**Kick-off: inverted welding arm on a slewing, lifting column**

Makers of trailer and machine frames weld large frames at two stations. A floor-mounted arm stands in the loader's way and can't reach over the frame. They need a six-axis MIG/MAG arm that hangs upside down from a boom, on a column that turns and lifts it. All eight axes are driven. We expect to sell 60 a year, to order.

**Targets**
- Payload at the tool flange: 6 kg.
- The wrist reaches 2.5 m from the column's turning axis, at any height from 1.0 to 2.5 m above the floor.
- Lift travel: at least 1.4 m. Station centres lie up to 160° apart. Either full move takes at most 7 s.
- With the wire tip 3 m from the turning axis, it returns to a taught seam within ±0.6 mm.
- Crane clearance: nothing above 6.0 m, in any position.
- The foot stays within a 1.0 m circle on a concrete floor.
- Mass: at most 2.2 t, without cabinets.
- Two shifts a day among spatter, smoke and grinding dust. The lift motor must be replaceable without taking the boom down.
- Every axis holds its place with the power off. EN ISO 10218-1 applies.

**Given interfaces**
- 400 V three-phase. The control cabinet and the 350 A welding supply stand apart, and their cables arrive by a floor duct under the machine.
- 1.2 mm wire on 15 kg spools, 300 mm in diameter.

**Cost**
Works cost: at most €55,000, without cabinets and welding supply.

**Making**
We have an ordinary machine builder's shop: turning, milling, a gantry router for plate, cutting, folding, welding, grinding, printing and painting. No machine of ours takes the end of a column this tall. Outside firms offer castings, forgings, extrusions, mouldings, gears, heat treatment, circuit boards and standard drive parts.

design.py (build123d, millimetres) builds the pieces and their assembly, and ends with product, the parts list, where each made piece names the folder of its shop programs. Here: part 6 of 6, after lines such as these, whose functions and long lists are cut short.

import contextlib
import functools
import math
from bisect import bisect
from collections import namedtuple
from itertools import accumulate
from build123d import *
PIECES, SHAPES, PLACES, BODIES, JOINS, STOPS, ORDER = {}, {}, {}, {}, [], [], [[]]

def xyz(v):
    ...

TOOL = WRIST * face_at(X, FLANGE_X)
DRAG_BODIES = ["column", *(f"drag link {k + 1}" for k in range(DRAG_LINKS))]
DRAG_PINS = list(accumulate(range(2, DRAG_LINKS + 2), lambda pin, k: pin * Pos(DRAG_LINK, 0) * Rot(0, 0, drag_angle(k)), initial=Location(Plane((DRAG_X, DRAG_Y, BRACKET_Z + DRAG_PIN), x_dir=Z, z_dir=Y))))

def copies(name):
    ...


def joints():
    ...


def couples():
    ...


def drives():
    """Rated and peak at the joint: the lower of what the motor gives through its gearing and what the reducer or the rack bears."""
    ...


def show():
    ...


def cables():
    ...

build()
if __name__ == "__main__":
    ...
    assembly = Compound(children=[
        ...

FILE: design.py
        *copies("Buffer web"),  # Buffer web
        *copies("Head plate"),  # Head plate
        *copies("Head cheek"),  # Head cheek
        *copies("Set screw M12x20"),  # Set screw M12x20
        *copies("Blanking plug"),  # Blanking plug
        *copies("Tube grommet"),  # Tube grommet
        *copies("Switch grommet"),  # Switch grommet
        *copies("Socket"),  # Socket
        *copies("Plug"),  # Plug
        *copies("Screw M4x8"),  # Screw M4x8
        *copies("Door"),  # Door
        *copies("Button screw M5x10"),  # Button screw M5x10
        *copies("Eccentric flange"),  # Eccentric flange
        *copies("Gearbox housing"),  # Gearbox housing
        *copies("Gearbox output"),  # Gearbox output
        *copies("Gearbox input"),  # Gearbox input
        *copies("Slew pinion"),  # Slew pinion
        *copies("End washer"),  # End washer
        *copies("Button screw M10x25"),  # Button screw M10x25
        *copies("Screw M12x40"),  # Screw M12x40
        *copies("Axis servo stator"),  # Axis servo stator
        *copies("Axis servo rotor"),  # Axis servo rotor
        *copies("Axis servo brake"),  # Axis servo brake
        *copies("Axis servo encoder"),  # Axis servo encoder
        *copies("Dowel 5x16"),  # Dowel 5x16
        *copies("Rail"),  # Rail
        *copies("Screw M8x30"),  # Screw M8x30
        *copies("Rack"),  # Rack
        *copies("Screw M8x35"),  # Screw M8x35
        *copies("Limit switch"),  # Limit switch
        *copies("Screw M4x16"),  # Screw M4x16
        *copies("Rail block"),  # Rail block
        *copies("Carriage plate"),  # Carriage plate
        *copies("Chain bar"),  # Chain bar
        *copies("Striker"),  # Striker
        *copies("Screw M10x25"),  # Screw M10x25
        *copies("Chain bolt"),  # Chain bolt
        *copies("Lock nut M12"),  # Lock nut M12
        *copies("Connecting link"),  # Connecting link
        *copies("Screw M8x20"),  # Screw M8x20
        *copies("Skirt"),  # Skirt
        *copies("Button screw M5x12"),  # Button screw M5x12
        *copies("Lift pinion"),  # Lift pinion
        *copies("Screw M12x30"),  # Screw M12x30
        *copies("Dowel 12x20"),  # Dowel 12x20
        *copies("Stop block"),  # Stop block
        *copies("Screw M12x60"),  # Screw M12x60
        *copies("Outer slab"),  # Outer slab
        *copies("Middle slab"),  # Middle slab
        *copies("Screw M12x140"),  # Screw M12x140
        *copies("Nut M12"),  # Nut M12
        *copies("Guide shoe"),  # Guide shoe
        *copies("Sleeve"),  # Sleeve
        *copies("Head shaft"),  # Head shaft
        *copies("Key"),  # Key
        *copies("Sprocket"),  # Sprocket
        *copies("Set screw M8x20"),  # Set screw M8x20
        *copies("Pillow block"),  # Pillow block
        *copies("Pillow bearing"),  # Pillow bearing
        *copies("Set screw M6x6"),  # Set screw M6x6
        *copies("Screw M16x35"),  # Screw M16x35
        *copies("Cap"),  # Cap
        *copies("Hood"),  # Hood
        *copies("Hood side"),  # Hood side
        *copies("Cap panel"),  # Cap panel
        *copies("Window frame"),  # Window frame
        *copies("Button screw M6x12"),  # Button screw M6x12
        *copies("Button screw M4x8"),  # Button screw M4x8
        *copies("Dowel 10x30"),  # Dowel 10x30
        *copies("Inlet web"),  # Inlet web
        *copies("Boom rib"),  # Boom rib
        *copies("Boom top"),  # Boom top
        *copies("Boom bottom"),  # Boom bottom
        *copies("Web"),  # Web
        *copies("Sling tube"),  # Sling tube
        *copies("Boom end"),  # Boom end
        *copies("Arm pad"),  # Arm pad
        *copies("Root flange"),  # Root flange
        *copies("Bracket pad"),  # Bracket pad
        *copies("Web grommet"),  # Web grommet
        *copies("Boom grommet"),  # Boom grommet
        *copies("Service cover"),  # Service cover
        *copies("Spool holder"),  # Spool holder
        *copies("Screw M8x12"),  # Screw M8x12
        *copies("Spring balancer"),  # Spring balancer
        *copies("Screw M6x12"),  # Screw M6x12
        *copies("Hose hanger"),  # Hose hanger
        *copies("Hatch"),  # Hatch
        *copies("Drag chain bracket"),  # Drag chain bracket
        *copies("Drag chain stay"),  # Drag chain stay
        *copies("Cable clamp"),  # Cable clamp
        *copies("Drag chain fixed end"),  # Drag chain fixed end
        *copies("Drag chain moving end"),  # Drag chain moving end
        *copies("Drag chain link"),  # Drag chain link
        *copies("Button screw M6x10"),  # Button screw M6x10
        *copies("Turret"),  # Turret
        *copies("Turret grommet"),  # Turret grommet
        *copies("Motor adapter"),  # Motor adapter
        *copies("Screw M8x45"),  # Screw M8x45
        *copies("Grease plug"),  # Grease plug
        *copies("Large reducer case"),  # Large reducer case
        *copies("Large reducer carrier"),  # Large reducer carrier
        *copies("Large reducer seal"),  # Large reducer seal
        *copies("O-ring 157x2"),  # O-ring 157x2
        *copies("O-ring 40x2"),  # O-ring 40x2
        *copies("Screw M6x35"),  # Screw M6x35
        *copies("Arm base"),  # Arm base
        *copies("Grease fitting"),  # Grease fitting
        *copies("Socket plate"),  # Socket plate
        *copies("Standoff"),  # Standoff
        *copies("Battery board"),  # Battery board
        *copies("Button screw M3x6"),  # Button screw M3x6
        *copies("Bulkhead nipple"),  # Bulkhead nipple
        *copies("Screw M5x12"),  # Screw M5x12
        *copies("Screw M10x35"),  # Screw M10x35
        *copies("Elbow servo stator"),  # Elbow servo stator
        *copies("Elbow servo rotor"),  # Elbow servo rotor
        *copies("Elbow servo brake"),  # Elbow servo brake
        *copies("Elbow servo encoder"),  # Elbow servo encoder
        *copies("O-ring 110x2"),  # O-ring 110x2
        *copies("Large reducer input gear"),  # Large reducer input gear
        *copies("Screw M8x25"),  # Screw M8x25
        *copies("Shoulder servo stator"),  # Shoulder servo stator
        *copies("Shoulder servo rotor"),  # Shoulder servo rotor
        *copies("Shoulder servo brake"),  # Shoulder servo brake
        *copies("Shoulder servo encoder"),  # Shoulder servo encoder
        *copies("Harness cover"),  # Harness cover
        *copies("Harness saddle"),  # Harness saddle
        *copies("Junction box"),  # Junction box
        *copies("Upper arm"),  # Upper arm
        *copies("Shoulder hub ring"),  # Shoulder hub ring
        *copies("Grease nipple"),  # Grease nipple
        *copies("Shoulder cap"),  # Shoulder cap
        *copies("Upper arm cover"),  # Upper arm cover
        *copies("Harness clamp"),  # Harness clamp
        *copies("Button screw M6x8"),  # Button screw M6x8
        *copies("Button screw M4x10"),  # Button screw M4x10
        *copies("Elbow"),  # Elbow
        *copies("Small reducer case"),  # Small reducer case
        *copies("Small reducer carrier"),  # Small reducer carrier
        *copies("Small reducer seal"),  # Small reducer seal
        *copies("Screw M5x32"),  # Screw M5x32
        *copies("Small reducer input gear"),  # Small reducer input gear
        *copies("J4 reducer housing"),  # J4 reducer housing
        *copies("J4 reducer output"),  # J4 reducer output
        *copies("J4 reducer generator"),  # J4 reducer generator
        *copies("O-ring 112x2"),  # O-ring 112x2
        *copies("J4 bevel gear"),  # J4 bevel gear
        *copies("Screw M3x12"),  # Screw M3x12
        *copies("Screw M5x25"),  # Screw M5x25
        *copies("O-ring 54x2"),  # O-ring 54x2
        *copies("Roll servo stator"),  # Roll servo stator
        *copies("Roll servo rotor"),  # Roll servo rotor
        *copies("Roll servo brake"),  # Roll servo brake
        *copies("Roll servo encoder"),  # Roll servo encoder
        *copies("J4 bevel pinion"),  # J4 bevel pinion
        *copies("Screw M5x14"),  # Screw M5x14
        *copies("Motor plug 13"),  # Motor plug 13
        *copies("Encoder plug 13"),  # Encoder plug 13
        *copies("Motor dome"),  # Motor dome
        *copies("Screw M4x12"),  # Screw M4x12
        *copies("Harness bush"),  # Harness bush
        *copies("P-clip"),  # P-clip
        *copies("O-ring 55x2"),  # O-ring 55x2
        *copies("Guide tube"),  # Guide tube
        *copies("J4 lip seal"),  # J4 lip seal
        *copies("Limb cap"),  # Limb cap
        *copies("Elbow hub ring"),  # Elbow hub ring
        *copies("Elbow cap"),  # Elbow cap
        *copies("Feeder bracket"),  # Feeder bracket
        *copies("Wire feeder"),  # Wire feeder
        *copies("Screw M6x14"),  # Screw M6x14
        *copies("Forearm"),  # Forearm
        *copies("Wrist"),  # Wrist
        *copies("Wrist bearing inner ring"),  # Wrist bearing inner ring
        *copies("Wrist bearing outer ring"),  # Wrist bearing outer ring
        *copies("J5 reducer housing"),  # J5 reducer housing
        *copies("J5 reducer output"),  # J5 reducer output
        *copies("J5 reducer generator"),  # J5 reducer generator
        *copies("J6 drive gear"),  # J6 drive gear
        *copies("Drive gear shim"),  # Drive gear shim
        *copies("J6 reducer housing"),  # J6 reducer housing
        *copies("J6 reducer output"),  # J6 reducer output
        *copies("J6 reducer generator"),  # J6 reducer generator
        *copies("Screw M4x20"),  # Screw M4x20
        *copies("Tool flange"),  # Tool flange
        *copies("J6 bearing inner ring"),  # J6 bearing inner ring
        *copies("J6 bearing outer ring"),  # J6 bearing outer ring
        *copies("Flange gear shim"),  # Flange gear shim
        *copies("J6 bevel gear"),  # J6 bevel gear
        *copies("Screw M3x16"),  # Screw M3x16
        *copies("Flange cover"),  # Flange cover
        *copies("Gear guard"),  # Gear guard
        *copies("Button screw M3x10"),  # Button screw M3x10
        *copies("Wrist servo stator"),  # Wrist servo stator
        *copies("Wrist servo rotor"),  # Wrist servo rotor
        *copies("Wrist servo brake"),  # Wrist servo brake
        *copies("Wrist servo encoder"),  # Wrist servo encoder
        *copies("Motor plate"),  # Motor plate
        *copies("Pulley"),  # Pulley
        *copies("Button screw M3x8"),  # Button screw M3x8
        *copies("Motor plug 24"),  # Motor plug 24
        *copies("Encoder plug 24"),  # Encoder plug 24
        *copies("J5 belt"),  # J5 belt
        *copies("Forearm cover"),  # Forearm cover
        *copies("J6 belt"),  # J6 belt
        *copies("Dowel 4x12"),  # Dowel 4x12
        *copies("Torch adapter"),  # Torch adapter
        *copies("Collision sensor"),  # Collision sensor
        *copies("Sensor boot"),  # Sensor boot
        *copies("Screw M4x18"),  # Screw M4x18
        *copies("Torch body"),  # Torch body
        *copies("Swan neck"),  # Swan neck
        *copies("Nozzle holder"),  # Nozzle holder
        *copies("Contact tip"),  # Contact tip
        *copies("Gas nozzle"),  # Gas nozzle
        *copies("Screw M16x40"),  # Screw M16x40
    ])

    product = {
        "name": "Inverted welding arm on a slewing, lifting column",
        "yearly": 60,
        "pieces": PIECES,
        "bodies": BODIES,
        "joins": JOINS,
        "joints": joints(),
        "couples": couples(),
        "drives": drives(),
        "stops": STOPS,
        "loops": [{"between": [DRAG_BODIES[-1], "carriage"], "at": xyz(DRAG_PINS[-1].position), "axis": [0, 1, 0]}],
        "cables": cables(),
        "tools": [{"on": "Tool flange-1", "at": xyz(TOOL.position), "payload_kg": 6}],
        "order": ORDER[0],
        "stands": False,
        "mounted": ["Floor plate-1"],  # by twelve M24 anchors, which belong to the foundation
        "show": show(),
        "spec": {"grams": 1980000, "volts": 400},
    }
